**Battery-powered multirotor drone for spraying crops**

**Who needs it**
- Spraying contractors and farm co-operatives that run fleets through short seasons. A grounded machine loses the field, so crews must repair it beside the field with hand tools and few kinds of spares.

**Volume**
- 30,000 a year.

**Work**
- Carries 40 kg of liquid in a 40 litre tank.
- Sprays up to 10 litres a minute of water-like liquid, in a circuit good for 2 bar. Drop size can be changed in flight.
- Shows the liquid left to within 1 kg.

**Flight**
- 50 kg ready to fly, with battery and empty tank.
- Hovers full for 0.115 hours (6.9 minutes), drawing 13.4 kW.
- Rated rotor speed 2,000 rpm.
- With one motor dead and the tank full, it still comes down under control.

**Size**
- In flight, within 3.5 by 3.5 m, to work from farm tracks.
- Packed by hand without tools for a pickup: at most 900 mm wide and 1,150 mm high over the structure and motors. Propeller blades may stand outside that.

**Battery**
- Works with the field chargers already in use: 52.22 V nominal.
- One person swaps it without tools. It stays in under 3 g upward.

**Environment**
- Crop chemicals, rain, hose washing, dust and strong sun.
- Landings at 2 g with a full tank, at worst on one side first.

**Maker**
- A mid-sized equipment maker with its own machining, sheet-metal, moulding and board lines. Regular suppliers do rubber, welding, springs, castings of all kinds, composites, tube work, sintering, forgings, extrusions, thermoforming, coatings, motors and sensors.

## Design

**What has to be lifted**

50 kg of aircraft and 40 kg of liquid make 90 kg, or 883 N. Of the 13.4 kW, about 0.8 kW goes to pumps, atomizers and electronics, so 12.6 kW is left for lift. The dead-motor case settles the rotor layout.

Four single rotors lose at once, because a dead motor takes a whole corner with it. Eight rotors in a flat ring have to shrink to about 1.02 m to fit 3.5 m. Thrust at a given speed goes with the fourth power of diameter, so at 2,000 rpm each gives only 0.31 of what a 1.37 m rotor gives: about 70 N, where hover needs 110 N. They also need eight folding arms. I choose four arms with two coaxial rotors each, 1,372 mm across.

Each motor then has 12.6 / 8 = 1.6 kW of supply in hover, and the propeller takes about 9 N m at some 1,400 rpm. I buy frameless outrunner parts with a 100 by 33 mm stator, rated at 19 N m. At 2,000 rpm that is 4.0 kW. At 48 rpm per volt the pack gives 2,507 rpm unloaded, which leaves room for the drop under load. There is no gearbox. Two 6805 bearings carry a hollow shaft, and through the lower shafts runs a fixed tube that carries an aerial in front and an atomizer behind.

The pods are twisted about their arms, 17 degrees in front and 11 behind. Diagonal pairs push round the same way, so speeding up one diagonal turns the aircraft. The twist also leans the lower hubs of a side toward each other, so I set the pods 1,440 mm apart fore and aft. My layout leaves about 56 mm between those swept discs.

**Arms that fold, and stay open**

Each arm lifts 221 N. The front pod is 763 mm from its joint, so the joint sees 168 N m. The tube is carbon fibre, 50 mm outside and 45 inside, with a section modulus of 4,220 mm³. Where it leaves its socket the stress is 221 x 688 / 4,220 = 36 MPa, and the rear tube's hose slot sees about the same, before the notch raises it; that peak has to be worked out for the tube's layup. The same tubes in aluminium would add 1.2 kg.

The hinge is a 10 mm hardened stainless pin. Its ears are 66.6 mm apart, so lift puts 168 / 0.0666 = 2.5 kN on each, or 32 MPa of shear in the pin. Full thrust about doubles both stresses. The lower ear is pulled, so a foot under it takes a fifth M6 bolt into the frame. The front pins are canted 17 degrees like the rotors, so lift runs almost parallel to them and hardly tries to fold the arm. At the rear, lift presses the arm onto its open stop. A cam handle and an M5 screw draw each joint shut and pass dead centre, and a proximity sensor reports that the arm is fully open, though not that its handle is shut. A second sensor must watch each handle, and the motors may start only when all four are shut. Its seat and its input on the hub board have to be worked out.

On each side the front arm folds first, back and up, and the rear arm then folds forward below it. The blades swing on bushes between plastic washers.

**A chassis that is also the cable duct**

Two extruded 6063 beams, 30 by 60 mm, run between two 5 mm sheet bulkheads. Their hollow carries the heavy cables forward, and screw ports in the section take the end screws. Beyond each bulkhead a hollow cast frame gives each arm a pad at the right angle. At 30,000 a year die casting in A380 pays for its tools on the frames, hinge brackets, arm roots and leg brackets. It asks for draft and even walls, and only seats, slots and holes are machined. The motor mount is one casting used twice, above and below the tube, so one spare fits all eight places.

The other families follow their shapes: forged 6061 for blade clamps and latch handles, moulded glass-filled nylon for blades, ASA for covers in the sun, and bent 6061 tube, 25 by 2 mm, for the skids. The rear feet are set far enough back that it stands with both front arms folded.

**Weighing a tank on a slope**

The chassis stands 9 degrees nose down. The blown HDPE tank rests on four 30 kg load cells on the beams, each carrying about 100 N of liquid. The slope pushes the liquid forward with 400 x sin 9 = 63 N. If the tank leaned on the bulkhead, part of its weight would pass the cells, so the two front shoes have a toe that stops it.

For spraying, pressure nozzles lose because their drop size is tied to flow. I use a spinning disc under each rear pod, fed by its own magnet-coupled pump, so the pumps need no shaft seal. At 5 litres a minute the 1.6 m of hose with a 6 mm bore loses about 0.3 bar. The hose is tied to the rear leg and clipped to the arm, and a valve above each disc stops drips.

**Power and the pack**

The bought pack holds 52.22 x 30 = 1,567 Wh. It drops over two guides onto a blade socket and clicks under a sprung hook. At 3 g upward 12 kg pulls 353 N. In the hook's shank, 34 by 4.5 mm, bending and tension add to 23 MPa. One hand presses the lever while the other lifts the pack.

Copper bars in both frames feed one controller per motor. The controllers sit in finned cases in the pods, with their cables inside the arms.

**Building and mending it**

Beams and bulkheads come first, then bars and boards, frames with their brackets, and skids. Arms arrive with motors and controllers fitted and are pinned on. Propellers, atomizers and nose follow, then the tank with its pumps, then the battery. A blade comes off with one M8 bolt, and a pod cover with two M3 screws.

**Held against the brief**

- Payload, 40 kg in 40 litres: met by the motors, as hover takes about 10 of 19 N m at the real mass below. Each controller then takes 14,200 / 8 / 52.22 = 34 of its 38 A, and more as the pack's voltage falls, so this too needs the stronger one below. The tank's volume is close to 40 litres and is to be tested by filling it on the slope.
- Mass, 50 kg: missed. My parts list adds up to about 55.5 kg, plus some 2 kg of wiring. So 7.5 kg must come off, to be worked out part by part from the castings and blades on; what remains is a question for the buyer.
- Hover for 6.9 minutes at 13.4 kW: missed. At 90 kg the pack lasts 7.0 minutes, but at 97.5 kg the draw is 12.6 x (97.5 / 90)^1.5 + 0.8 = 15.0 kW, which gives 6.3 minutes. Taking off those 7.5 kg restores the 7.0 minutes on paper, only 0.1 more than asked and with the pack run flat, so a hover with a full tank must confirm them.
- Rotor speed, 2,000 rpm: met by the motor's rating, but missed by its controller beyond short climbs. The propeller then takes about 18 N m, or 3.8 kW, while 38 A carry 2.0 kW continuously. How long it may last is to be tested. The stronger controller in the next point cures this for any one rotor. All eight together would draw 8 x 3.8 = 30 kW plus losses, or more than 580 A, through a battery socket rated for 350 A. The socket could overheat, or the pack's fuse cut every motor, so the flight board must hold the lift back at 350 A in all; a full hover at the real mass takes 15,000 / 52.22 = 287 A. It may let a climb pass 350 A only for as long as the test of short climbs shows to be safe, and until then all eight together stay short of 2,000 rpm.
- Dead motor: to be tested. The partner needs about 19.5 N m, under its 26 N m peak but over its rating, and more than twice the 38 A its controller can carry continuously. It is for an immediate landing only. Each controller, with its leads and cooling, must carry 18 N m at 2,000 rpm continuously, and 19.5 N m at some 2,060 rpm, which is 4.2 kW or 80 A plus losses, until the aircraft is down; its extra weight has to be saved too.
- Flight size: met, about 3.10 by 2.84 m.
- Packed size: to be tested. I expect about 750 mm wide and 1,000 high. One rotor on each arm parks with its blades standing out sideways, so the load is wider than the structure.
- 10 litres a minute and 2 bar: to be tested, above all at the welded joints.
- Drop size: met in part. Throwing liquid off a 53 mm radius at 14,000 rpm uses the atomizer's rated 0.15 N m at only 2.2 litres a minute per disc. At full flow the discs must slow to about 6,000 rpm, and drops get coarser. Keeping 14,000 rpm there takes a motor of 0.34 N m on each disc, with fuses and leads for its 0.5 kW, or about 10 A plus losses, unless the buyer can do without fine drops at full flow.
- Liquid left within 1 kg: to be tested, since the hoses pull on the tank.
- 52.22 V: met by the pack's nominal voltage. Its contacts and charging limits have yet to be compared with the chargers in use.
- Battery swap: to be tested. The latch takes no tool and an estimated 7 to 14 N on the thumb, but the grip of the socket's contacts adds to the 12 kg on the other hand.
- Battery at 3 g: to be tested. The hook holds, at 23 MPa where 6063-T6 yields at 170 or more, but it sits 117.5 mm behind the pack's middle, so 353 x 0.1175 = 41 N m tips the pack against its guides and the rear frame.
- Landing at 2 g on one side: to be tested. One skid may take 97.5 x 9.81 x 2 = 1.9 kN, and its bending has to be worked out first.
- Chemicals, rain, hose washing, dust and sun: to be tested. Caps close the upper shafts, and the nose and atomizers have drains. The pods are open at their slots and round the motors, so their boards need a coating or seal, not yet in the model.
- Repair beside the field: met for blades and pod covers, with keys and a spanner. Tubes are glued into four kinds of root, so changing a whole arm must be tried by hand, and the buyer must be asked whether four kinds are few enough.

One more weak spot: in fast flight the lower rear blades flap upward, and I expect only about 7 mm to remain to the hose. That needs a flight test before release, with the lightened blades, which bend further. First the hose must move up, close under the arm and clear of the blades; its bend in folding has to be worked out.

**Open points**

None of these changes is in the model below yet.
- Handle sensors, controllers, the coating or seal of their boards, and hose hold up its release.
- So do the stronger atomizer motors, unless the buyer can do without fine drops at full flow.
- So does the weight, until it is saved or the buyer accepts the rest and the shorter flight that comes with it.

design.py (build123d, millimetres) builds the pieces and their assembly, and ends with product, the parts list, where each made piece names the folder of its shop programs. Its other words: bodies: what moves as one, the first standing still; joins: how the copies of a body hold; joints: a tree, each at 0 in the pose drawn; stops: copies that meet at the end of a range; springs: their two ends; order: each copy with the way it comes from, and how far; show: about six seconds of the product at work; carries: the load of its use; yearly: how many are made in a year; spec: the ratings, loads, sizes and flows of such a product; drives: what moves each axis; tools: tool points with their payload; balances: it walks, flies, swims or balances; harnesses: wires and cables with their ends, holds and runs, cut to length. Part 1 of 4:

FILE: design.py
"""Agricultural spraying drone: four folding arms, eight coaxial rotors, a 40 litre tank and two disc atomizers."""

import math
from functools import cache

from build123d import *


# Airframe. An end is FRONT or REAR; a side is +1 or -1 along x.
FRONT, REAR = -1, 1
ENDS, SIDES = (FRONT, REAR), (1, -1)
ARMS = [(FRONT, 1), (FRONT, -1), (REAR, -1), (REAR, 1)]
CHASSIS_CENTRE, CHASSIS_SLOPE = (0, -34, 551), 9
POD_CENTRE = {FRONT: (864, -748, 605), REAR: (778, 692, 591)}  # far enough apart for the lower rotors, whose hubs lean together
PAD_X, PAD_Y = 203, 304
MOTOR_TWIST = {FRONT: 17, REAR: 11}
ROTOR_ANGLE = [(18, 84), (166, 4), (72, 27), (116, 114)]  # upper and lower propeller of each arm

# Chassis
BEAM_X, BEAM_W, BEAM_H, BEAM_LENGTH, BEAM_WALL, BEAM_TOP = 165, 30, 60, 485, 1.6, 5
BEAM_PORT = (10.5, 25.5)
BULKHEAD_W, BULKHEAD_H, BULKHEAD_T = 480, 140, 5
FRAME_W, FRAME_H, FRAME_DEPTH, FRAME_DRAFT = 480, 110, 107, 2
FRAME_WALL, FRAME_END, FRAME_PAD, FRAME_FLANGE, FLANGE_W = 2.5, 4, 7, 6, 450
FRAME_WINDOW = (244, 78)
FRAME_SCREW_X, FRAME_SCREW_Y = (-185, -145, 145, 185), 61
COVER_SCREW_X, TRAY_SCREW_Y, COVER_SCREW_Y = 142, (7, 22), (-22, 22)
BAR_LENGTH, BAR_W, BAR_T, BAR_Y, BAR_Z = 190, 16, 5, 31, 10
BAR_ARM_X, BAR_TRUNK_X, BAR_FEED_X, BAR_FIX_X = (32, 50), 86, 16, 66
HUB_BOARD, HUB_SCREW = (150, 42), (70, 16)
TIE_X, TIE_Z = 108, 40
BOARD_T = 1.6
GROMMET_AT, GROMMET_HOLE, PLUG_HOLE = (128, 40), 14, 20

# Arm hinge and latch: x runs outward from the joint's face, z along the pin
BRACKET_DEPTH, BRACKET_H, BRACKET_BACK, BRACKET_SIDE, BRACKET_WALL, BRACKET_BASE = 24, 76, 30, 28, 4.5, 7
HINGE_OFFSET, HINGE_PIN_D, HINGE_PIN_LENGTH, KNUCKLE_D, KNUCKLE_LENGTH = 43, 10, 75, 28, 56
BUSH_D, BUSH_LENGTH, BUSH_FLANGE = 12, 16, 1
HINGE_CANT = {FRONT: 17, REAR: -2}
KINK = {FRONT: 10, REAR: -13}  # the tube's rise against the joint's face
FOLD = {FRONT: 119.5, REAR: 129.5}
STOP_FACE, STOP_H, KNUCKLE_SLOTS, RIB_T, RIB_LENGTH, ROOT_DRAFT = (12, 17), 35, ((4.5, 7.5), (16, 19)), 6, 70, 15
RIB_Z = {FRONT: (-24, 22), REAR: (-21, 24)}
BRACKET_FOOT, FOOT_BOLT = (18, 48, -53, -30), (35, -45.5)  # ties the lower ear, which the lift pulls on, to the frame's floor
BRACKET_BOLTS = [*((y, z) for y in (-19, 16) for z in (-27, 27)), FOOT_BOLT]
SENSOR_AT = (-1.5, -28)
CABLE_WAY = 42
LATCH_Y, LATCH_Z, LATCH_PIVOT = -15, 50, -10
CAM_R, CAM_THROW, CAM_PAST, HANDLE_LENGTH, HANDLE_W, HANDLE_TIP = 10, 2, 8, 90, 23, 3.5
HANDLE_OPEN, HANDLE_RANGE, STUD_OPEN, STUD_RANGE = 100, {FRONT: 138, REAR: 169}, 60, {FRONT: 90.5, REAR: 111}
ROOT_FLANGE, ROOT_LENGTH, SLEEVE_D, ROOT_BOLT_X, TUBE_START = 7, 75, 58, 55, 12
TUBE_D, TUBE_BORE = 50, 45
CUFF_D, CUFF_LENGTH, LAMP_D, LAMP_LENGTH = 57, 55, 62, 28
CUFF_AT, LAMP_AT = {FRONT: -177, REAR: -206}, {FRONT: -206, REAR: -150}
HOSE_D, HOSE_SLOT_X, CLIP_X, CLIP_DROP, BUNG_X, BUNG_WAY, BUNG_T, LOOM_D = 8, 175, 120, 33, -85, 9, 6, 13

# Motor pod: x runs outward along the arm, z along the rotors
POD_D, POD_WALL, POD_MOUTH, POD_GAP = 164, 2, 118, 0.2
MOUNT_LENGTH, MOUNT_W, DECK_Z, DECK_T, MOUNT_END, MOUNT_SLEEVE, MOUNT_GAP = 96, 68, 40, 5, 7, 120, 0.5
MOUNT_SCREW_X, MOUNT_SCREW_Y, MOUNT_BOSS = (-62, -108), 34, 11
TUBE_END = -49
BASE_SCREW_R, BASE_D, BASE_T, PHASE_X = 36, 104, 4, 33
STATOR_D, STATOR_H, STATOR_BORE, STATOR_Z, TEETH, POLES = 100, 33, 46, 54, 24, 28
ROTOR_D, ROTOR_BORE, ROTOR_FOOT, ROTOR_TOP, BELL_WEB = 112, 107, 52, 90, 94
SHAFT_D, SHAFT_BORE, BEARING_D, BEARING_W, BEARING_Z = 25, 21, 37, 7, (46, 80)  # 6805 bearings
PILOT_D, CLAMP_SCREW_R, HUB_CAP_GRIP = 28, 21, 0.4
CLAMP_Z, CLAMP_T, CLAMP_BOSS, HUB_Z = 110, 5, 56, 122
PROPELLER_D, PIVOT_R, BLADE_EYE, BLADE_ROOT, BLADE_BUSH, BUSH_BORE, WASHER_T = 1372, 48, 38, 11, 12, 8.2, 1
# Blade sections: distance from the pivot, chord, pitch angle, thickness, lead of the mid-chord
BLADE_ROWS = [*((x, 33, 0, 10.6, 0) for x in (0, 7, 14, 20)), (29, 34.5, 2, 11, 0), (44, 41, 8, 12.8, 0),
              (70, 58, 17, 12, -2), (105, 80, 21, 8.6, -5), (150, 93, 20, 6, -7), (210, 96, 17, 5.8, -8),
              (290, 90, 14, 5.8, -7), (380, 78, 11, 5.7, -5), (470, 64, 9, 5.6, -4), (545, 50, 8, 5.2, -5), (600, 37, 7, 4.2, -8), (PROPELLER_D / 2 - PIVOT_R, 20, 7, 2.4, -14)]
# Slots that core the root out from its face, and follow the leading edge beyond their bend: lead, start and end
BLADE_SLOTS = [(9, 6.5, 112), (0, 8.5, 130), (-9, 6.5, 138), (-18, 26, 138), (-27, 60, 130)]
BLADE_SKIN, SLOT_W, SLOT_BEND, SLOT_CURVE, SLOT_SWEEP, EYE_CORE_R, EYE_CORE_D = 4, 4.4, 26, 100, 11, 12.8, 4.8
BLADE_CONE = 2
BLADE_SWING, BLADE_SPRING_H = 112.5, 1
ESC_BOARD, ESC_CASE, ESC_DEPTH, ESC_WALL, ESC_SEAT, ESC_FIN = (74, 68), (82, 74), 13.5, 2.5, 9.5, 23
ESC_EAR, ESC_BOARD_SCREWS, POD_SCREW_X, POD_SEAT = (44.5, 14), [(-32, -27), (32, 27)], 27, 26
PACK_PADS, PHASE_PADS = [(-15.5, 7), (-15.5, -7)], [(9, 23), (9, 4), (9, -15)]
SUPPORT_D, SUPPORT_BORE, SUPPORT_FROM, SUPPORT_TO, SUPPORT_THREAD = 18, 14, 31, 156, 13  # M18 x 1 at both ends
SUPPORT_SHOULDER_D, SUPPORT_SHOULDER_H, SUPPORT_CORE, SUPPORT_RELIEF, SUPPORT_NOSE_D, SUPPORT_NOSE = 20, 1.5, 16.4, 2, 16, 5
AERIAL_D, AERIAL_FROM, AERIAL_TO = 9, 170, 250

# Atomizer, measured down the rotors' axis
COLLAR_D, COLLAR_FROM, STALK_FROM, STALK_TO = 38, 144, 184, 320
STALK_OFFSET, STALK_TOP_D, STALK_FOOT_D, STALK_WALL, STALK_FLANGE, STALK_TURN = 50, 46, 64, 2.5, 6, 10
HEAD_D, HEAD_T, HEAD_SCREW = 82, 3, (17, 32.5)
SPIN_X, SPIN_MOTOR_D, SPIN_MOTOR_H, FEED_X = 11, 40, 54, -19
DRAIN_D, HEAD_DRAIN = 4, (-6, 26)
DISC_D, INNER_DISC_D, DISC_Z, VANES = 106, 84, 66, 24

# Landing gear
LEG_D, LEG_WALL, LEG_BEND, TRACK, LEG_SPLAY = 25, 2, 80, 480, 7.3
FOOT_Y, LEG_LEAN = {FRONT: -345, REAR: 285}, {FRONT: 13, REAR: 13}  # the rear feet stand behind the centre of mass with both front arms folded
ARCH_RISE, ARCH_RAMP = 106, 38
TEE_UP, TEE_LENGTH, TEE_D, TEE_REACH, CROSSBAR_D = 248, 50, 33, 30, 16
SOCKET_D, SOCKET_LENGTH, LEG_FLANGE, LEG_STOP, LEG_BOLT = 33, 52, 5, 14, 34
LEG_PLATE, LEG_SCREWS = (-55, 22, -22, 22), [(x, y) for x in (-27, -45) for y in (-12, 12)]

# Tank, in the chassis. A facet is a point on it, its bearing from the nose and its elevation
TANK_Y, TANK_WALL, TANK_ROUND, TANK_BLEND, TANK_SEAT, GROOVE_R = -87, 2.5, 28, 4, 45, 24
TANK_CHIN = (0, -236, 68)  # on the chamfer under its front shoulders
TANK_LOWER = [((0, -225, 0), 0, CHASSIS_SLOPE), ((0, 56, 0), 180, -3), ((146, TANK_Y, 0), 88, 0), ((146, TANK_Y, 0), 92, 0), ((110, -232, 0), 42, 6.5), ((115, 56, 0), 132, -8),
              ((0, 0, 120), 0, 90), ((0, -267, -222), 0, -66), ((0, 44, -222), 180, -60), ((146, TANK_Y, -262), 90, -76)]
TANK_UPPER = [((0, -264, 0), 0, 0), ((0, 66, 0), 180, 0), ((215, TANK_Y, 0), 87, 0), ((215, TANK_Y, 0), 93, 0), ((160, -264, 0), 42, 0),
              ((0, TANK_Y, 180), 0, 88), ((0, TANK_Y, 180), 180, 88), ((0, -264, 140), 0, 52), ((215, TANK_Y, 135), 90, 40),
              ((0, TANK_Y, TANK_SEAT), 0, -88), ((0, TANK_Y, TANK_SEAT), 180, -88), (TANK_CHIN, 0, -45)]
NECK_X, NECK_D, NECK_TOP, SHOULDER_R, SHOULDER_Z = 122, 112, 230, 84, 132
CAP_D, CAP_H, GASKET_T, GASKET_SQUEEZE = 124, 28, 2, 0.4
FILLER_H, FILLER_BORE, FILLER_LIP, CAP_PITCH, VENT_D = 26, 102, 12, 3, 8
OUTLET_D, OUTLET_Z = 60, -300
SUMP_H, PUMP_Z, PUMP_FROM = 56, -328, 30
PUMP_CHAMBER, PUMP_D, PUMP_FACE, PUMP_OUTLET, PUMP_SCREW, PUMP_MOTOR_D, PUMP_END = 44, 57, 25, 16, 23.5, 50, 96
METER_Y, METER_SIZE, PUMP_FOOT, PUMP_LUG, PUMP_SHEET = 58, (124, 44, 28), 31, 36.6, 3
SPRAY_BOX, SPRAY_BOARD, SPRAY_SCREW = (96, 58, 34), (76, 46), (33, 0)
CELL_Y, CELL_SIZE, CELL_PORTS = {FRONT: -180, REAR: 6}, (16, 64, 12), (-108, -66)
SHOE_W, SHOE_LENGTH, STOP_SHOE_W, STOP_SHOE_HEEL, TOE_H, TOE_T = 26, 48, 34, 14, 14, 4.5

# Battery and antennas
BATTERY_Y, BATTERY_W, BATTERY_T, BATTERY_FOOT, BATTERY_TOP = 142, 290, 138, -146, 132
GUIDE_H, GUIDE_W, GUIDE_SCREW = 30, 38, 30
MAST_Y, MAST_LENGTH, MAST_OUT, MAST_H, GNSS_D = 213, 44, 45, 62, 52
BATTERY_NOSE_TOP, BATTERY_LIFT = 110, 210

# Battery latch: y runs rearward and z up from its pivot
CATCH_BACK, CATCH_UP = 12, 82  # the pivot, behind the rear bulkhead and above the beams' middle
CATCH_W, CATCH_T, CATCH_BOSS, CATCH_OPEN, CATCH_RAMP, CATCH_FOOT = 34, 4.5, 7, 16, 30, 46
CATCH_BITE, CATCH_PLAY, LIP_W, LIP_T = 6, 0.8, 50, 14  # the hook bears on the pack's lip straight above the pivot
CATCH_PIN_D, CATCH_PIN_LENGTH, FORK_GAP, FORK_T, FORK_TOP, FORK_LENGTH = 6, 45, 34.8, 5.5, 10, 72
SPRING_Y, SPRING_D, SPRING_WIRE, SPRING_COILS, SPRING_FITTED, SPRING_FREE = 22, 9, 1, 8, 28, 35
POCKET_D, SPRING_POCKET = 10, 2

# Nose, in the chassis
NOSE_SEAM, NOSE_WALL, NOSE_ROUND, NOSE_FRONT, NOSE_BACK, NOSE_SIDE = -38, 2.2, 7, -476, -356, 207
NOSE_RIM = [((0, NOSE_FRONT, NOSE_SEAM), 0), ((190, NOSE_FRONT, NOSE_SEAM), 50), ((NOSE_SIDE, -440, NOSE_SEAM), 90), ((NOSE_SIDE, -400, NOSE_SEAM), 128), ((0, NOSE_BACK, NOSE_SEAM), 180)]
NOSE_UPPER = [*((p, bearing, 3) for p, bearing in NOSE_RIM), ((0, -472, 44), 0, 58), ((0, -400, 74), 0, 90), ((203, -440, 44), 90, 52), ((0, 0, -70), 0, -90)]
NOSE_LOWER = [*((p, bearing, -rake) for (p, bearing), rake in zip(NOSE_RIM, (32, 30, 24, 3, 3))), ((0, 0, -90), 0, -90), ((0, 0, -20), 0, 90)]
RADAR_AT = (0, -446, 98)
SNOUT = [((0, -529, NOSE_SEAM), 0, 3), ((50, -529, NOSE_SEAM), 55, 3), ((95, -440, NOSE_SEAM), 90, 3), ((0, -372, NOSE_SEAM), 180, 3), ((0, -524, 58), 0, 35),
         (RADAR_AT, 180, 90 - CHASSIS_SLOPE), ((48, -446, 100), 90, 48), ((0, 0, -60), 0, -90)]
NOSE_EARS = [(s * x, y) for s in SIDES for x, y in ((NOSE_SIDE + 3.5, -430), (115, NOSE_FRONT - 3.5))]
NOSE_WELLS = [(s * 125, y) for s in SIDES for y in (-385, -428)]
NOSE_DRAINS = [(x, -436) for x in (-80, 0, 80)]  # at the pan's lowest edge
TRAY_Z, TRAY_T = -7, 3
RADAR_D, RADAR_H, RADAR_BASE_D, RADAR_BASE_H = 78, 138, 84, 32
HEADLAMP_X, HEADLAMP_Z, HEADLAMP = 163, 6, (40, 76, 14)
STEREO_Y, LENS_X, LENS_Z = -465, 56, 24
CAMERA_AT, CAMERA_D, CAMERA_W, GIMBAL_W, GIMBAL_GAP = (0, -505, -66), 50, 46, 16, 66
FLIGHT_Y, FLIGHT_BOARD, FLIGHT_SCREW, STANDOFF_H = -404, (180, 64), (46, 27), 8
REAR_COVER, REAR_RADAR = (320, 96, 30), (96, 66, 58)

# Fasteners: pitch, socket head diameter, key
METRIC = {3: (0.5, 5.5, 2.5), 4: (0.7, 7, 3), 5: (0.8, 8.5, 4), 6: (1, 10, 5), 8: (1.25, 13, 6)}
LOCK_NUT = {4: (7, 3.2, 5), 5: (8, 4.7, 6.2), 6: (10, 5.2, 7), 8: (13, 6.8, 9.2)}  # across flats, hexagon, height
CLINCH_HOLE = 5.4  # M4 self-clinching nut


# Sketches and features
CUT, KEEP = Mode.SUBTRACT, Mode.INTERSECT
HERE, FLIP = Location(), Rot(180, 0, 0)
ALONG_X, ALONG_Y = Plane.YZ.location, Plane.XZ.location  # sketches in (y, z) rising along x, and in (x, z) rising along -y


def sin(degrees):
    return math.sin(math.radians(degrees))


def cos(degrees):
    return math.cos(math.radians(degrees))


def tan(degrees):
    return math.tan(math.radians(degrees))


def spot(on, x=0, y=0, z=0):
    return (on * Pos(x, y, z)).position


def way(on, x=0, y=0, z=0):
    return (spot(on, x, y, z) - on.position).normalized()


def seat(origin, z, x=None):
    return Plane(origin, x_dir=x, z_dir=z).location


def corners(x, y):
    return [(x, y), (-x, y), (-x, -y), (x, -y)]


def around(radius, count, first=0):
    return [(radius * cos(first + 360 * k / count), radius * sin(first + 360 * k / count)) for k in range(count)]


def seats(points, z=0, on=HERE, turn=HERE):
    return [on * Pos(x, y, z) * turn for x, y in points]


def rect(width, height, radius=0, at=((0, 0),)):
    with BuildSketch() as drawn, Locations(*at):
        RectangleRounded(width, height, radius) if radius else Rectangle(width, height)
    return drawn.sketch


def span(x0, x1, y0, y1, radius=0):
    return rect(abs(x1 - x0), abs(y1 - y0), radius, [((x0 + x1) / 2, (y0 + y1) / 2)])


def disc(diameter, at=((0, 0),)):
    with BuildSketch() as drawn, Locations(*at):
        Circle(diameter / 2)
    return drawn.sketch


def spokes(inner, outer, width, count, first=0, radius=0):
    with BuildSketch() as drawn, PolarLocations((inner + outer) / 2, count, first):
        RectangleRounded(outer - inner, width, radius) if radius else Rectangle(outer - inner, width)
    return drawn.sketch


def outline(points):
    """A polygon; a third number rounds that corner."""
    clockwise = sum(a[0] * b[1] - a[1] * b[0] for a, b in zip(points, [*points[1:], points[0]])) < 0
    with BuildSketch() as drawn:
        Polygon(*[p[:2] for p in (points[::-1] if clockwise else points)], align=None)
        for x, y, radius in (p for p in points if len(p) == 3):
            fillet(drawn.vertices().sort_by_distance((x, y, 0))[0], radius)
    return drawn.sketch


def hexagon(flats):
    return outline(around(flats / 2 / cos(30), 6))


def pad(sketch, z0, z1, draft=0, on=HERE, mode=Mode.ADD):
    """Extrudes the sketch from z0 to z1, narrowing by the draft."""
    solids = extrude(sketch, abs(z1 - z0), dir=(0, 0, 1), mode=Mode.PRIVATE).solids()
    if draft:
        solids = [s.draft(s.faces().sort_by(Axis.Z)[1:-1], Plane.XY, draft) for s in solids]
    add([on * Pos(0, 0, z0) * (s if z1 > z0 else s.mirror(Plane.XY)) for s in solids], mode=mode)


def spun(profile, on=HERE):
    return on * revolve(ALONG_Y * outline(profile), Axis.Z, mode=Mode.PRIVATE)


def turned(profile, on=HERE, mode=Mode.ADD):
    """Revolves a profile of (radius, z) about z."""
    add(spun(profile, on), mode=mode)


def ring(outer, bore, z0, z1, on=HERE, mode=Mode.ADD):
    turned([(bore / 2, z0), (outer / 2, z0), (outer / 2, z1), (bore / 2, z1)], on, mode)


def convex(planes, radius):
    """The body behind all planes (point, normal), with every edge rounded."""
    body = Solid.make_box(2000, 2000, 2000, Plane((-1000, -1000, -1000)))
    for point, normal in planes:
        body = body.split(Plane(Vector(point) - Vector(normal) * radius, z_dir=normal), Keep.BOTTOM)
    return body.offset_3d([], radius, kind=Kind.ARC)


def faceted(facets, radius, wall=0):
    """A body from its facets and their mirror images, set in by the wall."""
    planes = []
    for (x, y, z), bearing, rise in facets:
        for s in SIDES if bearing % 180 else (1,):
            normal = Vector(s * sin(bearing) * cos(rise), -cos(bearing) * cos(rise), sin(rise))
            planes.append((Vector(s * x, y, z) - normal * wall, normal))
    return convex(planes, radius - wall)


def drilled(places, d, depth, start=0, ream=False, blind=False):
    """Holes that run down from each place, beginning start below it."""
    return [dict(at=p * Pos(0, 0, -start), d=d, depth=depth, ream=ream, blind=blind, pitch=0) for p in places]


def tapped(places, d, depth, start=0, blind=False, pitch=None):
    return [dict(h, pitch=pitch or METRIC[d][0]) for h in drilled(places, d, depth, start, blind=blind)]


def drill(holes):
    bores = []
    for h in holes:
        r, depth = h["d"] / 2, h["depth"]
        core, floor = r - h["pitch"] / 2, depth + 3 * h["pitch"]
        run_out = [(core, -depth), (core, -floor)] if h["pitch"] else []
        end = [*run_out, (0, -floor - 0.6 * core)] if h["blind"] else [(0, -depth)]
        bores.append(spun([(0, 0.5), (r, 0.5), (r, -depth), *end], h["at"]))
    if bores:
        add(bores, mode=CUT)


# Skeleton
CHASSIS = Location(CHASSIS_CENTRE, (CHASSIS_SLOPE, 0, 0))
BAY = {e: CHASSIS * seat((0, e * (BEAM_LENGTH / 2 + BULKHEAD_T), 0), (0, e, 0), (-e, 0, 0)) for e in ENDS}
HAND = {(e, s): -e * s for e, s in ARMS}  # +1: the arm folds toward its own +y


def kinked(end):
    return Rot(0, -KINK[end], 0)


def arm_frames(end, side):
    """The joint's face and the pod's centre, and the distance between them."""
    x, y, z = POD_CENTRE[end]
    centre, base = Vector(side * x, y, z), spot(CHASSIS, side * PAD_X, end * PAD_Y)
    origin = base
    for _ in range(6):
        out = (centre - origin).normalized()
        level = seat(origin, Vector(0, 0, 1) - out * out.Z, out)
        hinge = level * Rot(side * HINGE_CANT[end], 0, 0) * kinked(end).inverse()
        origin = base + way(hinge, x=1) * BRACKET_DEPTH
    reach = (centre - hinge.position).length
    return hinge, level * Pos(reach, 0, 0) * Rot(-end * side * MOTOR_TWIST[end], 0, 0), reach


HINGE, POD, REACH = ({a: arm_frames(*a)[k] for a in ARMS} for k in range(3))
TUBE = {a: HINGE[a] * kinked(a[0]) for a in ARMS}
PIN = {a: HINGE[a] * Pos(0, HAND[a] * HINGE_OFFSET, 0) for a in ARMS}
CAM_X = ROOT_FLANGE + CAM_R + CAM_THROW * cos(CAM_PAST)
STUD = {a: HINGE[a] * Pos(LATCH_PIVOT, HAND[a] * LATCH_Y, LATCH_Z) for a in ARMS}
CAM = {a: STUD[a] * Pos(CAM_X - LATCH_PIVOT, 0, 0) for a in ARMS}
MOTORS = [POD[a] * half for a in ARMS for half in (HERE, FLIP)]
ROTORS = [m * Rot(0, 0, angle) for m, angle in zip(MOTORS, (angle for pair in ROTOR_ANGLE for angle in pair))]
SPIN = [-(-1) ** (k // 2 + k) for k in range(8)]  # +1: anticlockwise from above
ESCS = [m * seat((0, MOUNT_W / 2, 0), (0, 1, 0), (1, 0, 0)) for m in MOTORS]
STALKS = [POD[a] * Rot(0, 0, 180 + a[1] * STALK_TURN) * FLIP for a in ARMS[2:]]
HEADS = [s * Pos(STALK_OFFSET, 0, STALK_TO) for s in STALKS]
SPINNERS = [h * Pos(SPIN_X, 0, 0) for h in HEADS]
SUMP = CHASSIS * Pos(0, TANK_Y, PUMP_Z)
PUMPS = [SUMP * seat((s * PUMP_FROM, 0, 0), (s, 0, 0), (0, 1, 0)) for s in SIDES]
METER = SUMP * Pos(0, METER_Y, 0)
SPRAY = SUMP * Pos(0, METER_Y + 58, -PUMP_FOOT)
NECK = CHASSIS * Pos(NECK_X, TANK_Y, NECK_TOP)
CAMERA = CHASSIS * Pos(CAMERA_AT)
RADAR_SEAT = Pos(RADAR_AT) * Rot(-CHASSIS_SLOPE, 0, 0)
HEADLAMP_SEATS = [Pos(s * HEADLAMP_X, NOSE_FRONT + (HEADLAMP_Z - NOSE_SEAM) * tan(3), HEADLAMP_Z) * Rot(87, 0, 0) for s in SIDES]
FLOOR = Pos(0, -FRAME_H / 2, 0) * Rot(90 - FRAME_DRAFT, 0, 0)  # a frame's underside: z points down, y away from the tank
CATCH = CHASSIS * Pos(0, BEAM_LENGTH / 2 + BULKHEAD_T + CATCH_BACK, CATCH_UP)
FORK, SPRING_FOOT = BAY[REAR].inverse() * CATCH, Pos(0, SPRING_Y, -SPRING_FITTED)
HOOP = {s: Pos(s * TRACK / 2, 0, LEG_D / 2) * Rot(0, -s * LEG_SPLAY, 0) for s in SIDES}


def knee(end):
    """Where a leg leaves the bend of its foot, in the hoop; z runs up the leg."""
    lean = LEG_LEAN[end]
    return Pos(0, FOOT_Y[end] + end * LEG_BEND * cos(lean), LEG_BEND * (1 + sin(lean))) * Rot(end * lean, 0, 0)


def leg_rise(end):
    """From the knee to the frame's underside."""
    leg, floor = HOOP[1] * knee(end), BAY[end] * FLOOR
    return (floor.position - leg.position).dot(way(floor, z=1)) / way(leg, z=1).dot(way(floor, z=1))


LEG_TOP = {(e, s): HOOP[s] * knee(e) * Pos(0, 0, leg_rise(e)) * FLIP for e, s in ARMS}
LEG_SEAT = {(e, s): seat(LEG_TOP[e, s].position, way(BAY[e] * FLOOR, z=1), (s, 0, 0)) for e, s in ARMS}


def tee_rise(end):
    return (TEE_UP - knee(end).position.Z) / cos(LEG_LEAN[end])


def tee_frame(end, side):
    """z runs up the leg, x toward the other leg."""
    leg, inward = HOOP[side] * knee(end), Vector(-side, 0, 0)
    up = way(leg, z=1)
    return seat(spot(leg, z=tee_rise(end)), up, inward - up * inward.dot(up))


TEE = {a: tee_frame(*a) for a in ARMS}


def within(home, places):
    return [home.inverse() * p for p in places]


# Chassis
BEAM_SCREWS = [(s * BEAM_X + x, y) for s in SIDES for x, y in corners(*BEAM_PORT)]
FRAME_SCREWS = [(x, s * FRAME_SCREW_Y) for s in SIDES for x in FRAME_SCREW_X]
CARRIER_SCREWS = [(s * 92, 0) for s in SIDES]
SOCKET_SCREWS = [(s * 42, 0) for s in SIDES]
POSTS = [(0, s * BAR_Y) for s in SIDES]
GROMMETS = [(s * GROMMET_AT[0], GROMMET_AT[1]) for s in SIDES]
CELL_SCREWS = [CELL_Y[e] - e * step for e in ENDS for step in (36, 50)]
GUIDE_SCREWS = [BATTERY_Y + e * GUIDE_SCREW for e in ENDS]
MAST_SCREWS = [MAST_Y + e * 12 for e in ENDS]
BEAM_HOLES = tapped(seats([(0, y) for y in CELL_SCREWS + GUIDE_SCREWS + MAST_SCREWS], BEAM_H / 2), 4, BEAM_TOP + 1) + drilled(seats([(0, y) for y in CELL_PORTS], BEAM_H / 2), 10.5, BEAM_TOP + 1)
BEAM_PORTS = [p for e in ENDS for p in seats(corners(*BEAM_PORT), BEAM_LENGTH / 2, Rot(-90 * e, 0, 0))]
BAR_TERMINALS = [(BAR_FEED_X, 0)] + [(s * x, 0) for s in SIDES for x in (*BAR_ARM_X, BAR_TRUNK_X)]
BAR_HOLES = tapped(seats(BAR_TERMINALS, BAR_T), 5, BAR_T) + drilled([Pos(0, 0, BAR_T)], 8.5, BAR_T) + drilled(seats([(s * BAR_FIX_X, 0) for s in SIDES], BAR_T), 3.4, BAR_T)
REAR_RADAR_SEAT = FLOOR * Pos(0, 62, 0)
REAR_RADAR_SCREWS = [(s * (REAR_RADAR[0] / 2 + 6), 0) for s in SIDES]
SPRAY_PORT = FLOOR * Pos(-85, 80, 0)


def beam_section():
    """A box section that doubles as the cable duct, with four screw ports."""
    x, top, foot, port = BEAM_W / 2 - BEAM_WALL, BEAM_H / 2 - BEAM_TOP, BEAM_WALL + 0.4 - BEAM_H / 2, BEAM_PORT[1] - 4.2
    half = [(6.3, foot, 1), (6.3, -port, 3), (x, -port, 1), (x, port, 1), (6.3, port, 2.5), (6.3, top, 1)]
    with BuildSketch() as section:
        add(rect(BEAM_W, BEAM_H, 3))
        add(outline(half + [(-u, v, r) for u, v, r in half[::-1]]), mode=CUT)
        add(disc(4.2, corners(*BEAM_PORT)), mode=CUT)
    return section.sketch


@cache
def make_side_beam():
    with BuildPart() as part:
        pad(beam_section(), -BEAM_LENGTH / 2, BEAM_LENGTH / 2, on=ALONG_Y)
        drill(BEAM_HOLES + tapped(BEAM_PORTS, 5, 14))
    return part.part


@cache
def make_bulkhead():
    with BuildPart() as part:
        pad(rect(BULKHEAD_W, BULKHEAD_H, 14), -BULKHEAD_T, 0)
        ducts = rect(24, 38, 11, [(s * BEAM_X, 0) for s in SIDES])
        for holes in (ducts, disc(5.5, BEAM_SCREWS + FRAME_SCREWS), disc(16, POSTS), disc(GROMMET_HOLE, GROMMETS), disc(CLINCH_HOLE, CARRIER_SCREWS + SOCKET_SCREWS)):
            pad(holes, -BULKHEAD_T, 0, mode=CUT)
    return part.part


def frame_body(end, hollow):
    planes = [((0, 0, -30 - hollow), (0, 0, -1)), ((0, 0, FRAME_DEPTH - hollow * FRAME_END), (0, 0, 1))]
    for s in SIDES:
        face = BAY[end].inverse() * HINGE[end, s]
        planes += [((0, s * (FRAME_H / 2 - hollow * FRAME_WALL), 0), (0, s * cos(FRAME_DRAFT), sin(FRAME_DRAFT))),
                   ((s * (FRAME_W / 2 - 2 - hollow * FRAME_END), 0, 0), (s * cos(3), 0, sin(3))),
                   (spot(face, -BRACKET_DEPTH - hollow * FRAME_PAD), way(face, x=1))]
    return convex(planes, 2 if hollow else 3)


def roof(y):
    """The rear frame's top, under the battery latch."""
    return FRAME_H / 2 - CATCH_UP - (CATCH_BACK + y) * tan(FRAME_DRAFT)


def latch_fork():
    """Two ribs on the rear frame carry the battery latch and back the pack's nose; a pad between them seats the spring."""
    side, front, back, step = FORK * ALONG_X, -CATCH_BACK, FORK_LENGTH - CATCH_BACK, SPRING_Y + SPRING_D
    with BuildPart() as fork:
        pad(rect(FORK_T, FRAME_H, at=[(s * (FORK_GAP + FORK_T) / 2, CATCH_UP) for s in SIDES]), 0, FORK_LENGTH, 1.2)
        pad(outline([(front, roof(back) - 1), (front, FORK_TOP), (CATCH_BACK, FORK_TOP - 0.6, 12), (back, roof(back) - 1)]), -CATCH_W, CATCH_W, on=side, mode=KEEP)
        pad(outline([(front, roof(front) - 1), (front, roof(front) + SPRING_POCKET), (step, roof(step) + SPRING_POCKET, 2), (step + 4, roof(step) - 1)]),
            -(FORK_GAP + FORK_T) / 2, (FORK_GAP + FORK_T) / 2, on=side)
    return fork.part


def frame_holes(end):
    holes = tapped(seats(FRAME_SCREWS, turn=FLIP), 5, FRAME_FLANGE + 3)
    holes += tapped(seats([(s * COVER_SCREW_X, y) for s in SIDES for y in (TRAY_SCREW_Y if end == FRONT else COVER_SCREW_Y)], FRAME_DEPTH), 4, FRAME_END)
    for arm in ((end, s) for s in SIDES):
        face, hand = BAY[end].inverse() * HINGE[arm] * ALONG_X * Pos(0, 0, -BRACKET_DEPTH), HAND[arm]
        holes += drilled(seats([(hand * y, z) for y, z in BRACKET_BOLTS], on=face), 6.4, FRAME_PAD)
        holes += drilled([face], CABLE_WAY, FRAME_PAD) + drilled([face * Pos(hand * SENSOR_AT[0], SENSOR_AT[1])], 9, FRAME_PAD)
        holes += tapped(within(BAY[end], seats(LEG_SCREWS, on=LEG_SEAT[arm])), 5, 7)
    if end == REAR:
        holes += tapped(seats(REAR_RADAR_SCREWS, on=REAR_RADAR_SEAT), 4, 7) + drilled([REAR_RADAR_SEAT], 14, 3) + drilled([SPRAY_PORT], PLUG_HOLE, 3)
        holes += drilled([FORK * ALONG_X * Pos(0, 0, FORK_GAP / 2 + FORK_T)], CATCH_PIN_D - 0.02, FORK_GAP + 2 * FORK_T, ream=True)
    return holes


@cache
def make_frame(end, raw=False):
    """A hollow cross member, open toward the tank, with a slanted pad for each arm."""
    with BuildPart() as room:
        add(frame_body(end, 1))
        for s in SIDES:
            for x0, x1 in [(116, 166)] + [(46, 62)] * (end == REAR):  # thick strips under the screws of legs and radar
                pad(span(s * x0, s * x1, -40, FRAME_DEPTH + 10), -1, -6.5, 30, FLOOR, CUT)
    with BuildPart() as part:
        add(frame_body(end, 0))
        split(bisect_by=Plane.XY, keep=Keep.TOP)
        pad(rect(FLANGE_W, BULKHEAD_H, 10), 0, FRAME_FLANGE, 3)
        pad(rect(11, 18, 5, [(x, y - math.copysign(3.5, y)) for x, y in FRAME_SCREWS]), 1, FRAME_FLANGE + 3, 3)
        if end == REAR:
            add(latch_fork())
        add(room.part, mode=CUT)
        pad(rect(*FRAME_WINDOW, 10), FRAME_DEPTH, FRAME_DEPTH - FRAME_END - 1, 1, mode=CUT)
        if end == REAR and not raw:
            pad(disc(POCKET_D), 0, 2 * SPRING_POCKET, on=FORK * SPRING_FOOT, mode=CUT)
        drill([] if raw else frame_holes(end))
    return part.part


def make_front_frame(raw=False):
    return make_frame(FRONT, raw)


def make_rear_frame(raw=False):
    return make_frame(REAR, raw)


@cache
def make_bus_bar():
    with BuildPart() as part:
        pad(rect(BAR_LENGTH, BAR_W), 0, BAR_T)
        drill(BAR_HOLES)
    return part.part


def tie_slots():
    with BuildPart() as slots:
        for s in SIDES:
            pad(rect(10, 5, 1, [(s * TIE_X, TIE_Z - 5.5)]), -3, 75, -1, ALONG_Y)
    return slots.part


@cache
def make_bus_carrier():
    """Insulates the bus bars from the bulkhead, and carries the hub board and the arms' cable ties."""
    bosses = corners(BAR_FIX_X, BAR_Y) + corners(*HUB_SCREW)
    with BuildPart() as part:
        pad(rect(2 * TIE_X + 18, 84, 6), 0, 2, 2)
        pad(disc(7, bosses), 1, BAR_Z, 1)
        pad(rect(2, BAR_W, at=corners(41, BAR_Y) + corners(93, BAR_Y)), 1, BAR_Z, 1)
        pad(rect(16, 4, 1, [(s * TIE_X, 0) for s in SIDES]), 1, TIE_Z, 0.6)
        add(tie_slots(), mode=CUT)
        pad(disc(2.4, bosses), BAR_Z, 1.5, 0.5, mode=CUT)
        for holes in (disc(16, POSTS), disc(4.5, CARRIER_SCREWS), disc(9, SOCKET_SCREWS)):
            pad(holes, 2, 0, 2, mode=CUT)
    return part.part


def board(size, screws, *leads):
    with BuildPart() as part:
        pad(rect(*size, 3), 0, BOARD_T)
        for holes in (disc(3.2, screws), *leads):
            pad(holes, 0, BOARD_T, mode=CUT)
    return part.part


@cache
def make_hub_board():
    return board(HUB_BOARD, corners(*HUB_SCREW))


@cache
def make_battery_guide():
    """Its hollow tongue runs in the battery's groove and carries its weight; x points inward."""
    tongue = [(20, 0)]
    with BuildPart() as part:
        pad(span(-14, 18, -GUIDE_SCREW - 9, GUIDE_SCREW + 9, 4), 0, 4, 1)
        pad(rect(13, GUIDE_W, 3, tongue), 0, GUIDE_H, 1)
        pad(rect(24, 2.5, 1, [(4, y) for y in (-14, 14)]), 1, GUIDE_H - 8, 1)
        pad(rect(7, GUIDE_W - 6, 1.5, tongue), GUIDE_H, 3, 1, mode=CUT)
        pad(disc(4.7, [(0, e * GUIDE_SCREW) for e in ENDS]), 4, 0, 1, mode=CUT)
    return part.part


LIP_TOP, LIP_END = BATTERY_NOSE_TOP - CATCH_UP, CATCH_BITE / 2
CATCH_HOLES = drilled([ALONG_X * Pos(0, 0, CATCH_W / 2)], CATCH_PIN_D + 0.1, CATCH_W, ream=True)


def catch_section():
    """A hook with a ramp on top, a thumb lever whose foot meets the frame when it is open, and a toe that lies on the flange when it is shut."""
    r, jaw, throat, under = CATCH_BOSS, LIP_TOP + CATCH_PLAY, LIP_END + 1.5, -SPRING_POCKET
    back, top = throat + CATCH_T, jaw + 2 + (CATCH_BITE + 3.5) / tan(CATCH_RAMP)
    foot = [(y * cos(CATCH_OPEN) - roof(y) * sin(CATCH_OPEN), y * sin(CATCH_OPEN) + roof(y) * cos(CATCH_OPEN), 1) for y in (CATCH_FOOT, CATCH_FOOT - CATCH_T)]
    toe = [(y - CATCH_BACK, BULKHEAD_H / 2 - CATCH_UP - y * tan(3), 0.5) for y in (FRAME_FLANGE, 1)]
    hook = [(throat, r, 2), (throat, jaw, 1), (-LIP_END, jaw, 0.5), (-LIP_END, jaw + 2, 1), (LIP_END + 3.5, top, 1), (back, top, 1)]
    lever = [(back, under + CATCH_T, 4), (foot[0][0], under + CATCH_T, 6), *foot, (foot[1][0], under, 2), (back, under, 3)]
    return outline([*hook, *lever, (throat, -r, 5), (-3, -r, 2), *toe, (-5, r, 6)])


@cache
def make_battery_latch():
    with BuildPart() as part:
        pad(catch_section(), -CATCH_W / 2, CATCH_W / 2, on=ALONG_X)
        pad(disc(POCKET_D, [(0, SPRING_Y)]), -SPRING_POCKET, 0, mode=CUT)
        drill(CATCH_HOLES)
    return part.part


def make_battery_latch_spring():
    return make_ring(SPRING_D, SPRING_D - 2 * SPRING_WIRE, SPRING_FITTED)


MAST_HOLES = drilled(seats([(0, y - MAST_Y) for y in MAST_SCREWS], 4), 4.5, 4) + drilled(seats([(MAST_OUT + 10, e * 12) for e in ENDS], MAST_H), 4.5, 4)


def mast_section():
    top = MAST_H
    return outline([(-10, 0, 1), (14, 0, 2), (MAST_OUT - 2, top - 4, 3), (MAST_OUT + 20, top - 4, 1), (MAST_OUT + 20, top, 1), (MAST_OUT - 7, top, 4), (9, 4, 3), (-10, 4, 1)])


@cache
def make_antenna_mast():
    with BuildPart() as part:
        pad(mast_section(), -MAST_LENGTH / 2, MAST_LENGTH / 2, on=ALONG_Y)
        drill(MAST_HOLES)
    return part.part


@cache
def make_rear_cover():
    width, height, depth = REAR_COVER
    wells = [(s * COVER_SCREW_X, y) for s in SIDES for y in COVER_SCREW_Y]
    with BuildPart() as part:
        pad(rect(width, height, 18), 0, depth, 12)
        fillet(part.edges().group_by(Axis.Z)[-1], 4)
        pad(rect(width + 1, height + 1, 18.5), 0, 2.5, 1)
        pad(rect(width - 4, height - 4, 16), 0, depth - 2, 12, mode=CUT)
        pad(disc(14, wells), depth - 1, 0, 1)
        pad(disc(10, wells), depth, 3, 1, mode=CUT)
        pad(disc(4.6, wells), 3, 0, 1, mode=CUT)
    return part.part


# Arm hinge and latch
EAR_IN, EAR_OUT = KNUCKLE_LENGTH / 2 + BUSH_FLANGE + 0.1, HINGE_PIN_LENGTH / 2


def handed(points, hand):
    return [(hand * p[0], *p[1:]) for p in points]


def bracket_holes(hand):
    base = ALONG_X * Pos(0, 0, -BRACKET_DEPTH)
    return (drilled(seats(handed(BRACKET_BOLTS, hand), on=base, turn=FLIP), 6.4, BRACKET_BASE)
            + tapped(seats(handed([SENSOR_AT], hand), on=base, turn=FLIP), 8, BRACKET_BASE, pitch=1)
            + drilled([Pos(0, hand * HINGE_OFFSET, EAR_OUT)], HINGE_PIN_D, HINGE_PIN_LENGTH, ream=True)
            + drilled([Pos(LATCH_PIVOT, hand * LATCH_Y - 10, LATCH_Z) * ALONG_Y], LATCH_PIN_D[SHORT_PIN] + 0.1, 20, ream=True))


def ear_cuts(hand):
    """The milled seats of the ears, seen along the arm: between them, and under the pin's head and washer."""
    near, far = BRACKET_SIDE + 0.2, HINGE_OFFSET + KNUCKLE_D
    cuts = [(-EAR_IN, EAR_IN), (EAR_OUT, EAR_OUT + 12), (-EAR_OUT - 12, -EAR_OUT)]
    return [handed([(far, z1), (near, z1, 4.2), (near, z0, 4.2), (far, z0)], hand) for z0, z1 in cuts]


@cache
def make_hinge_bracket(hand, raw=False):
    r, foot, (y0, y1, z0, z1) = KNUCKLE_D / 2, -BRACKET_DEPTH, BRACKET_FOOT
    with BuildPart() as ears:
        pad(outline([(foot, hand * (HINGE_OFFSET + r + 0.8)), (r, hand * (HINGE_OFFSET + r - 0.3), r - 1), (r, hand * (HINGE_OFFSET - r + 0.3), r - 1),
                     (-1, hand * (HINGE_OFFSET - r - 0.1)), (-1, hand * (BRACKET_SIDE - 2)), (foot, hand * (BRACKET_SIDE - 3))]), -50, 50)
        pad(rect(120, EAR_OUT - EAR_IN + 1.4, at=[(0, s * (EAR_IN + EAR_OUT) / 2) for s in SIDES]), foot, r + 1, 0.7, ALONG_X, KEEP)
    with BuildPart() as toe:
        top, heel = foot + BRACKET_BASE, -EAR_OUT - 0.8
        pad(span(hand * y0, hand * y1, z0, z1, 7), foot, top + 3, 2, ALONG_X)
        pad(outline([(foot, z0), (top, z0), (top, heel, 2), (top + 2.5, heel + 0.1), (top + 2.5, z1), (foot, z1)]), -60, 60, on=ALONG_Y, mode=KEEP)
    with BuildPart() as part:
        pad(span(-hand * BRACKET_BACK, hand * BRACKET_SIDE, -BRACKET_H / 2, BRACKET_H / 2, 6), foot, 0, 1.5, ALONG_X)
        add(ears.part)
        add(toe.part)
        pad(rect(7, 24, 2, [(hand * LATCH_Y + s * 6.5, LATCH_Z - 3) for s in SIDES]), foot, -1, 1.5, ALONG_X)
        inset = BRACKET_WALL
        pad(span(-hand * (BRACKET_BACK - inset), hand * (BRACKET_SIDE - inset), inset - BRACKET_H / 2, BRACKET_H / 2 - inset, 4), 0.5, foot + BRACKET_BASE, 2, ALONG_X, CUT)
        pad(disc(CABLE_WAY + 0.8), foot + BRACKET_BASE + 1, foot, 3, ALONG_X, CUT)
        pad(rect(22, 3.4, 1.5, [(hand * (HINGE_OFFSET - 3), s * (EAR_IN + EAR_OUT) / 2) for s in SIDES]), foot, foot + 3, 5, ALONG_X, CUT)
        if not raw:
            for cut in ear_cuts(hand):
                pad(outline(cut), -r - 1, r + 1, on=ALONG_X, mode=CUT)
            drill(bracket_holes(hand))
    return part.part


def make_hinge_bracket_a(raw=False):
    return make_hinge_bracket(1, raw)


def make_hinge_bracket_b(raw=False):
    return make_hinge_bracket(-1, raw)


KNUCKLE_SEAT, KNUCKLE_BLEND = KNUCKLE_D / 2 + 2, 1.2
ROOT_SCREWS = [seat((ROOT_BOLT_X, s * (SLEEVE_D / 2 + 0.42), 0), (0, s, 0)) for s in SIDES]


def root_holes(end, side):
    face = kinked(end).inverse()
    return (drilled([face * Pos(0, HAND[end, side] * HINGE_OFFSET, KNUCKLE_LENGTH / 2)], BUSH_D, KNUCKLE_LENGTH, ream=True)
            + tapped(ROOT_SCREWS, 5, 6))


def knuckle_cuts(hand):
    near, far, z = HINGE_OFFSET - KNUCKLE_SEAT - 3, HINGE_OFFSET + KNUCKLE_D, KNUCKLE_LENGTH / 2
    return [handed([(far, z1), (near, z1, 4.2), (near, z0, 4.2), (far, z0)], hand) for z0, z1 in ((z, z + 12), (-z - 12, -z))]


def stud_slot(hand):
    y = hand * LATCH_Y
    return [(y - 3.2, LATCH_Z + 16), (y - 3.2, LATCH_Z - 5, 2.7), (y + 3.2, LATCH_Z - 5, 2.7), (y + 3.2, LATCH_Z + 16)]


def knuckle_comb(hand):
    """The room between the knuckle's fingers and beyond its cast ends."""
    near, far, end = HINGE_OFFSET - KNUCKLE_D / 2 - 1.5, HINGE_OFFSET + KNUCKLE_D + 4, KNUCKLE_LENGTH / 2 + 0.7
    flare = (far - near) * tan(1)
    with BuildPart() as comb:
        for s in SIDES:
            for z0, z1 in (*KNUCKLE_SLOTS, (end, end + 6)):
                gap = [(near, s * z0, 1.4), (far, s * (z0 - flare)), (far, s * (z1 + flare)), (near, s * z1, 1.4)]
                pad(outline(handed(gap, hand)), 1 - KNUCKLE_SEAT, KNUCKLE_SEAT - 1, on=ALONG_X)
    return comb.part


def stop_lug(end):
    """Its outline about the pin. With the arm folded, its third and fourth corner lie on the bracket's side."""
    folded = [(0, 0), (-4, -7), *((-x, BRACKET_SIDE - HINGE_OFFSET - (BRACKET_DEPTH - x) * tan(1.5)) for x in STOP_FACE), (-20.5, -11), (-11, 6)]
    return [(x * cos(FOLD[end]) + y * sin(FOLD[end]), HINGE_OFFSET + y * cos(FOLD[end]) - x * sin(FOLD[end])) for x, y in folded]

@cache
def root_body(end, side):
    """The tube's socket along x, on a slanted flange with knuckle, ribs, stop lug and latch lug."""
    hand, face, rim = HAND[end, side], kinked(end).inverse(), HINGE_OFFSET + KNUCKLE_D / 2 - 1.5
    flange = [(-BRACKET_BACK - 2, -37, 10), (22, -37, 5), (22, -28.5), (HINGE_OFFSET, -28.5), (HINGE_OFFSET, 28.5), (27, 28.5), (8, 39), (0, LATCH_Z + 9, 4), (-BRACKET_BACK - 2, LATCH_Z + 9, 4)]
    neck = HINGE_OFFSET - KNUCKLE_D / 2
    with BuildSketch() as knuckle:
        add(disc(KNUCKLE_D, [(0, hand * HINGE_OFFSET)]))
        add(outline([(x, hand * (neck + y), *r) for x, y, *r in ((1, -2), (0, -2), (0, -0.1, KNUCKLE_BLEND), (-3, 0.9), (1, 2))]))
    with BuildPart() as ribs:
        for section in (rect(2 * HINGE_OFFSET + KNUCKLE_D, RIB_T, at=[(0, z) for z in RIB_Z[end]]), span(-22.3, 22.3, *RIB_Z[end])):
            pad(section, -10, ROOT_LENGTH - 2, 1, ALONG_X)
        pad(outline([(1, 0), (1, hand * rim), (5, hand * rim), (RIB_LENGTH, hand * 15), (RIB_LENGTH, 0)]), -50, 50, on=face, mode=KEEP)
    with BuildPart() as part:
        turned([(0, -10), (SLEEVE_D / 2 + 1.5, -10), (SLEEVE_D / 2, ROOT_LENGTH, 1), (0, ROOT_LENGTH)], ALONG_X)
        split(bisect_by=Plane(face * ALONG_X), keep=Keep.TOP)
        pad(outline(handed(flange, hand)), 0, ROOT_FLANGE, ROOT_DRAFT, face * ALONG_X)
        pad(knuckle.sketch, -KNUCKLE_LENGTH / 2 - 2, KNUCKLE_LENGTH / 2 + 2, on=face)
        pad(outline([(x, hand * y) for x, y in stop_lug(end)]), -STOP_H / 2, STOP_H / 2, on=face)
        add(ribs.part)
        pad(disc(TUBE_D - 0.6), ROOT_LENGTH, -10, 1, ALONG_X, CUT)
    return part.part


@cache
def make_arm_root(end, side, raw=False):
    hand, face = HAND[end, side], kinked(end).inverse()
    with BuildPart() as part:
        add(root_body(end, side))
        add(face * knuckle_comb(hand), mode=CUT)
        if not raw:
            r = TUBE_D / 2 + 0.1
            turned([(0, TUBE_START), (r, TUBE_START), (r, ROOT_LENGTH - 0.4), (r + 0.4, ROOT_LENGTH), (0, ROOT_LENGTH)], ALONG_X, CUT)
            for cut in knuckle_cuts(hand):
                pad(outline(cut), -KNUCKLE_SEAT, KNUCKLE_SEAT, on=face * ALONG_X, mode=CUT)
            pad(outline(stud_slot(hand)), -1, ROOT_FLANGE + 1, on=face * ALONG_X, mode=CUT)
            drill(root_holes(end, side))
    return part.part


def make_front_root_a(raw=False):
    return make_arm_root(*ARMS[0], raw)


def make_front_root_b(raw=False):
    return make_arm_root(*ARMS[1], raw)


def make_rear_root_a(raw=False):
    return make_arm_root(*ARMS[2], raw)


def make_rear_root_b(raw=False):
    return make_arm_root(*ARMS[3], raw)


HINGE_PIN_PROFILE = [(0, 0), (4.6, 0), (4.975, 0.5), (4.975, HINGE_PIN_LENGTH), (7.5, HINGE_PIN_LENGTH), (7.5, HINGE_PIN_LENGTH + 2.5), (7, HINGE_PIN_LENGTH + 3), (0, HINGE_PIN_LENGTH + 3)]
HINGE_PIN_HOLES = tapped([FLIP], 6, 12.5, blind=True)


@cache
def make_hinge_pin():
    with BuildPart() as part:
        turned(HINGE_PIN_PROFILE)
        drill(HINGE_PIN_HOLES)
    return part.part


SHORT_PIN, LONG_PIN, SEAT_W, SEAT_X = 17, 23, 10, 4  # the long pin has a flat seat for the screw's head
LATCH_PIN_D = {SHORT_PIN: 8, LONG_PIN: 10}
LATCH_SEAT = ALONG_X * Pos(0, 0, SEAT_X)
LATCH_PIN_HOLES = {SHORT_PIN: tapped([LATCH_SEAT], 5, LATCH_PIN_D[SHORT_PIN]), LONG_PIN: drilled([LATCH_SEAT], 5.5, LATCH_PIN_D[LONG_PIN])}  # the screw through both sets the latch's force


@cache
def make_latch_pin(length):
    d = LATCH_PIN_D[length]
    with BuildPart() as part:
        pad(disc(d), -length / 2, length / 2, on=ALONG_Y * Rot(0, 0, 90))
        if length == LONG_PIN:
            pad(rect(SEAT_W, d), SEAT_X, d, on=ALONG_X, mode=CUT)
        drill(LATCH_PIN_HOLES[length])
    return part.part


def make_short_latch_pin():
    return make_latch_pin(SHORT_PIN)


def make_long_latch_pin():
    return make_latch_pin(LONG_PIN)


def handle_rest(end):
    """The cam's centre and the lever's line against the pin, with the cam past centre and the tip on the tube."""
    centre = Pos(-CAM_THROW * cos(CAM_PAST), 0, CAM_THROW * sin(CAM_PAST))
    height = spot(kinked(end).inverse() * Pos(CAM_X, 0, LATCH_Z) * centre).Z
    edge = abs(LATCH_Y) - HANDLE_W / 2 + HANDLE_TIP * tan(4)
    drop = height - math.sqrt((TUBE_D / 2) ** 2 - edge ** 2) - HANDLE_TIP
    return centre * Rot(0, math.degrees(math.asin(drop / HANDLE_LENGTH)) - KINK[end], 0)


def handle_holes(end):
    return drilled([handle_rest(end).inverse() * Pos(0, -HANDLE_W / 2, 0) * ALONG_Y], LATCH_PIN_D[LONG_PIN] + 0.1, HANDLE_W, ream=True)


HANDLE_SLOT = [(-CAM_R - 8, -4.7), (54, -4.7, 2.7), (54, 4.7, 2.7), (-CAM_R - 8, 4.7)]  # room for the screw and its key


@cache
def make_latch_handle(end, raw=False):
    w, lean = HANDLE_W / 2, 12 * tan(4)
    with BuildPart() as part:
        with BuildSketch(Plane.XZ) as side:
            Circle(CAM_R)
            Polygon((0, -3.2), (HANDLE_LENGTH, -2), (HANDLE_LENGTH, 2), (0, 3.2), align=None)
            with Locations((HANDLE_LENGTH, 0)):
                Circle(HANDLE_TIP)
            fillet(side.vertices().filter_by_position(Axis.X, 5, HANDLE_LENGTH - 1), 4)
        extrude(amount=w + 1, both=True)
        pad(outline([(w, 0), (w - lean, 12), (lean - w, 12), (-w, 0), (lean - w, -12), (w - lean, -12)]), -CAM_R - 1, HANDLE_LENGTH + 5, on=ALONG_X, mode=KEEP)
        if not raw:
            pad(outline(HANDLE_SLOT), -CAM_R - 1, CAM_R + 1, mode=CUT)
            drill(handle_holes(end))
    return part.part


def make_front_latch_handle(raw=False):
    return make_latch_handle(FRONT, raw)


def make_rear_latch_handle(raw=False):
    return make_latch_handle(REAR, raw)


def lamp_port(end):
    return Pos(REACH[end, 1] + LAMP_AT[end] + LAMP_LENGTH / 2, 0, TUBE_D / 2)


@cache
def make_arm_tube(end):
    with BuildPart() as part:
        ring(TUBE_D, TUBE_BORE, TUBE_START, REACH[end, 1] + TUBE_END, ALONG_X * Rot(0, 0, 90))
        drill(drilled(ROOT_SCREWS, 5.2, 10) + drilled([lamp_port(end)], 8, 5))
        if end == REAR:
            pad(rect(64, 12, 5.9, [(HOSE_SLOT_X, 0)]), 0, -TUBE_D, mode=CUT)
    return part.part


@cache
def make_ring(outer, bore, length):
    with BuildPart() as part:
        ring(outer, bore, 0, length)
    return part.part


def make_arm_cuff():
    return make_ring(CUFF_D, TUBE_D, CUFF_LENGTH)


@cache
def make_cable_bung():
    """Grips the harness, and in a rear arm the hose, at the tube's outer end."""
    with BuildPart() as part:
        pad(disc(TUBE_BORE), 0, BUNG_T)
        for holes in (disc(LOOM_D, [(0, BUNG_WAY)]), disc(HOSE_D, [(0, -BUNG_WAY)])):
            pad(holes, 0, BUNG_T, mode=CUT)
    return part.part


@cache
def make_hose_clip():
    with BuildPart() as part:
        for wall, mode in ((4, Mode.ADD), (0, CUT)):
            for d, y in ((TUBE_D, 0), (HOSE_D, -CLIP_DROP)):
                pad(disc(d + 2 * wall, [(0, y)]), 0, BUNG_T, mode=mode)
    return part.part


# Motor pod
BASE_SCREWS = corners(BASE_SCREW_R * cos(30), BASE_SCREW_R * sin(30))
CLAMP_SCREWS = around(CLAMP_SCREW_R, 4, 45)
PIVOTS = around(PIVOT_R, 2)
MOUNT_SCREWS = seats([(x, MOUNT_SCREW_Y) for x in MOUNT_SCREW_X], MOUNT_BOSS)
MOUNT_HOLES = (drilled(seats(BASE_SCREWS, DECK_Z), 5.3, DECK_T) + drilled(MOUNT_SCREWS, 5.5, MOUNT_BOSS)
               + tapped(seats([(x, -MOUNT_SCREW_Y) for x in MOUNT_SCREW_X], MOUNT_BOSS), 5, MOUNT_BOSS)
               + tapped([Pos(0, 0, DECK_Z)], SUPPORT_D, DECK_Z - SUPPORT_FROM, pitch=1)
               + tapped([seat((x, s * MOUNT_W / 2, ESC_EAR[1]), (0, s, 0)) for s in SIDES for x in (-ESC_EAR[0], ESC_EAR[0])], 3, 6, blind=True))


@cache
def make_motor_mount(raw=False):
    """One of two like halves that clamp the tube between them; each carries a motor on its deck."""
    x, inner, r = MOUNT_LENGTH / 2, MOUNT_LENGTH / 2 - MOUNT_END, SLEEVE_D / 2
    bosses = [(u, s * MOUNT_SCREW_Y) for u in MOUNT_SCREW_X for s in SIDES]
    arch = [(x + 0.3, 0), (x - 0.5, DECK_Z, 2), (0.5 - x, DECK_Z, 2), (-x - 0.3, 0), (-inner - 0.8, 0), (-inner + 0.2, DECK_Z - DECK_T, 2), (inner - 0.2, DECK_Z - DECK_T, 2), (inner + 0.8, 0)]
    with BuildPart() as part:
        pad(outline(arch), -MOUNT_W / 2, MOUNT_W / 2, on=ALONG_Y)
        pad(disc(2 * r), -MOUNT_SLEEVE, 3 - x, on=ALONG_X)
        pad(span(2 - MOUNT_SLEEVE, -x - 4, -40, 40, 7), 0, 5.5, 3)
        pad(disc(11, bosses), 1, MOUNT_BOSS, 2)
        split(bisect_by=Plane((-MOUNT_SLEEVE, 0, 0), z_dir=(cos(2), 0, -sin(2))), keep=Keep.TOP)
        pad(disc(TUBE_D), -MOUNT_SLEEVE - 1, 2 - inner, on=ALONG_X, mode=CUT)
        split(bisect_by=Plane.XY.offset(MOUNT_GAP), keep=Keep.TOP)
        pad(disc(27), DECK_Z - 1, SUPPORT_FROM, 3)
        pad(disc(16), SUPPORT_FROM, DECK_Z, 3, mode=CUT)
        pad(rect(12, 23, 4, [(PHASE_X - 1, 0)]), DECK_Z - DECK_T - 1, DECK_Z, 3, mode=CUT)
        pad(disc(3.9, bosses), MOUNT_BOSS, MOUNT_GAP, 2, mode=CUT)
        drill([] if raw else MOUNT_HOLES)
    return part.part


BASE_HOLES = tapped(seats(BASE_SCREWS, DECK_Z, turn=FLIP), 5, 9)
STATOR_TOP = STATOR_Z + STATOR_H
BASE_LAND, BEARING_SEAT = 34, BEARING_D - 0.02
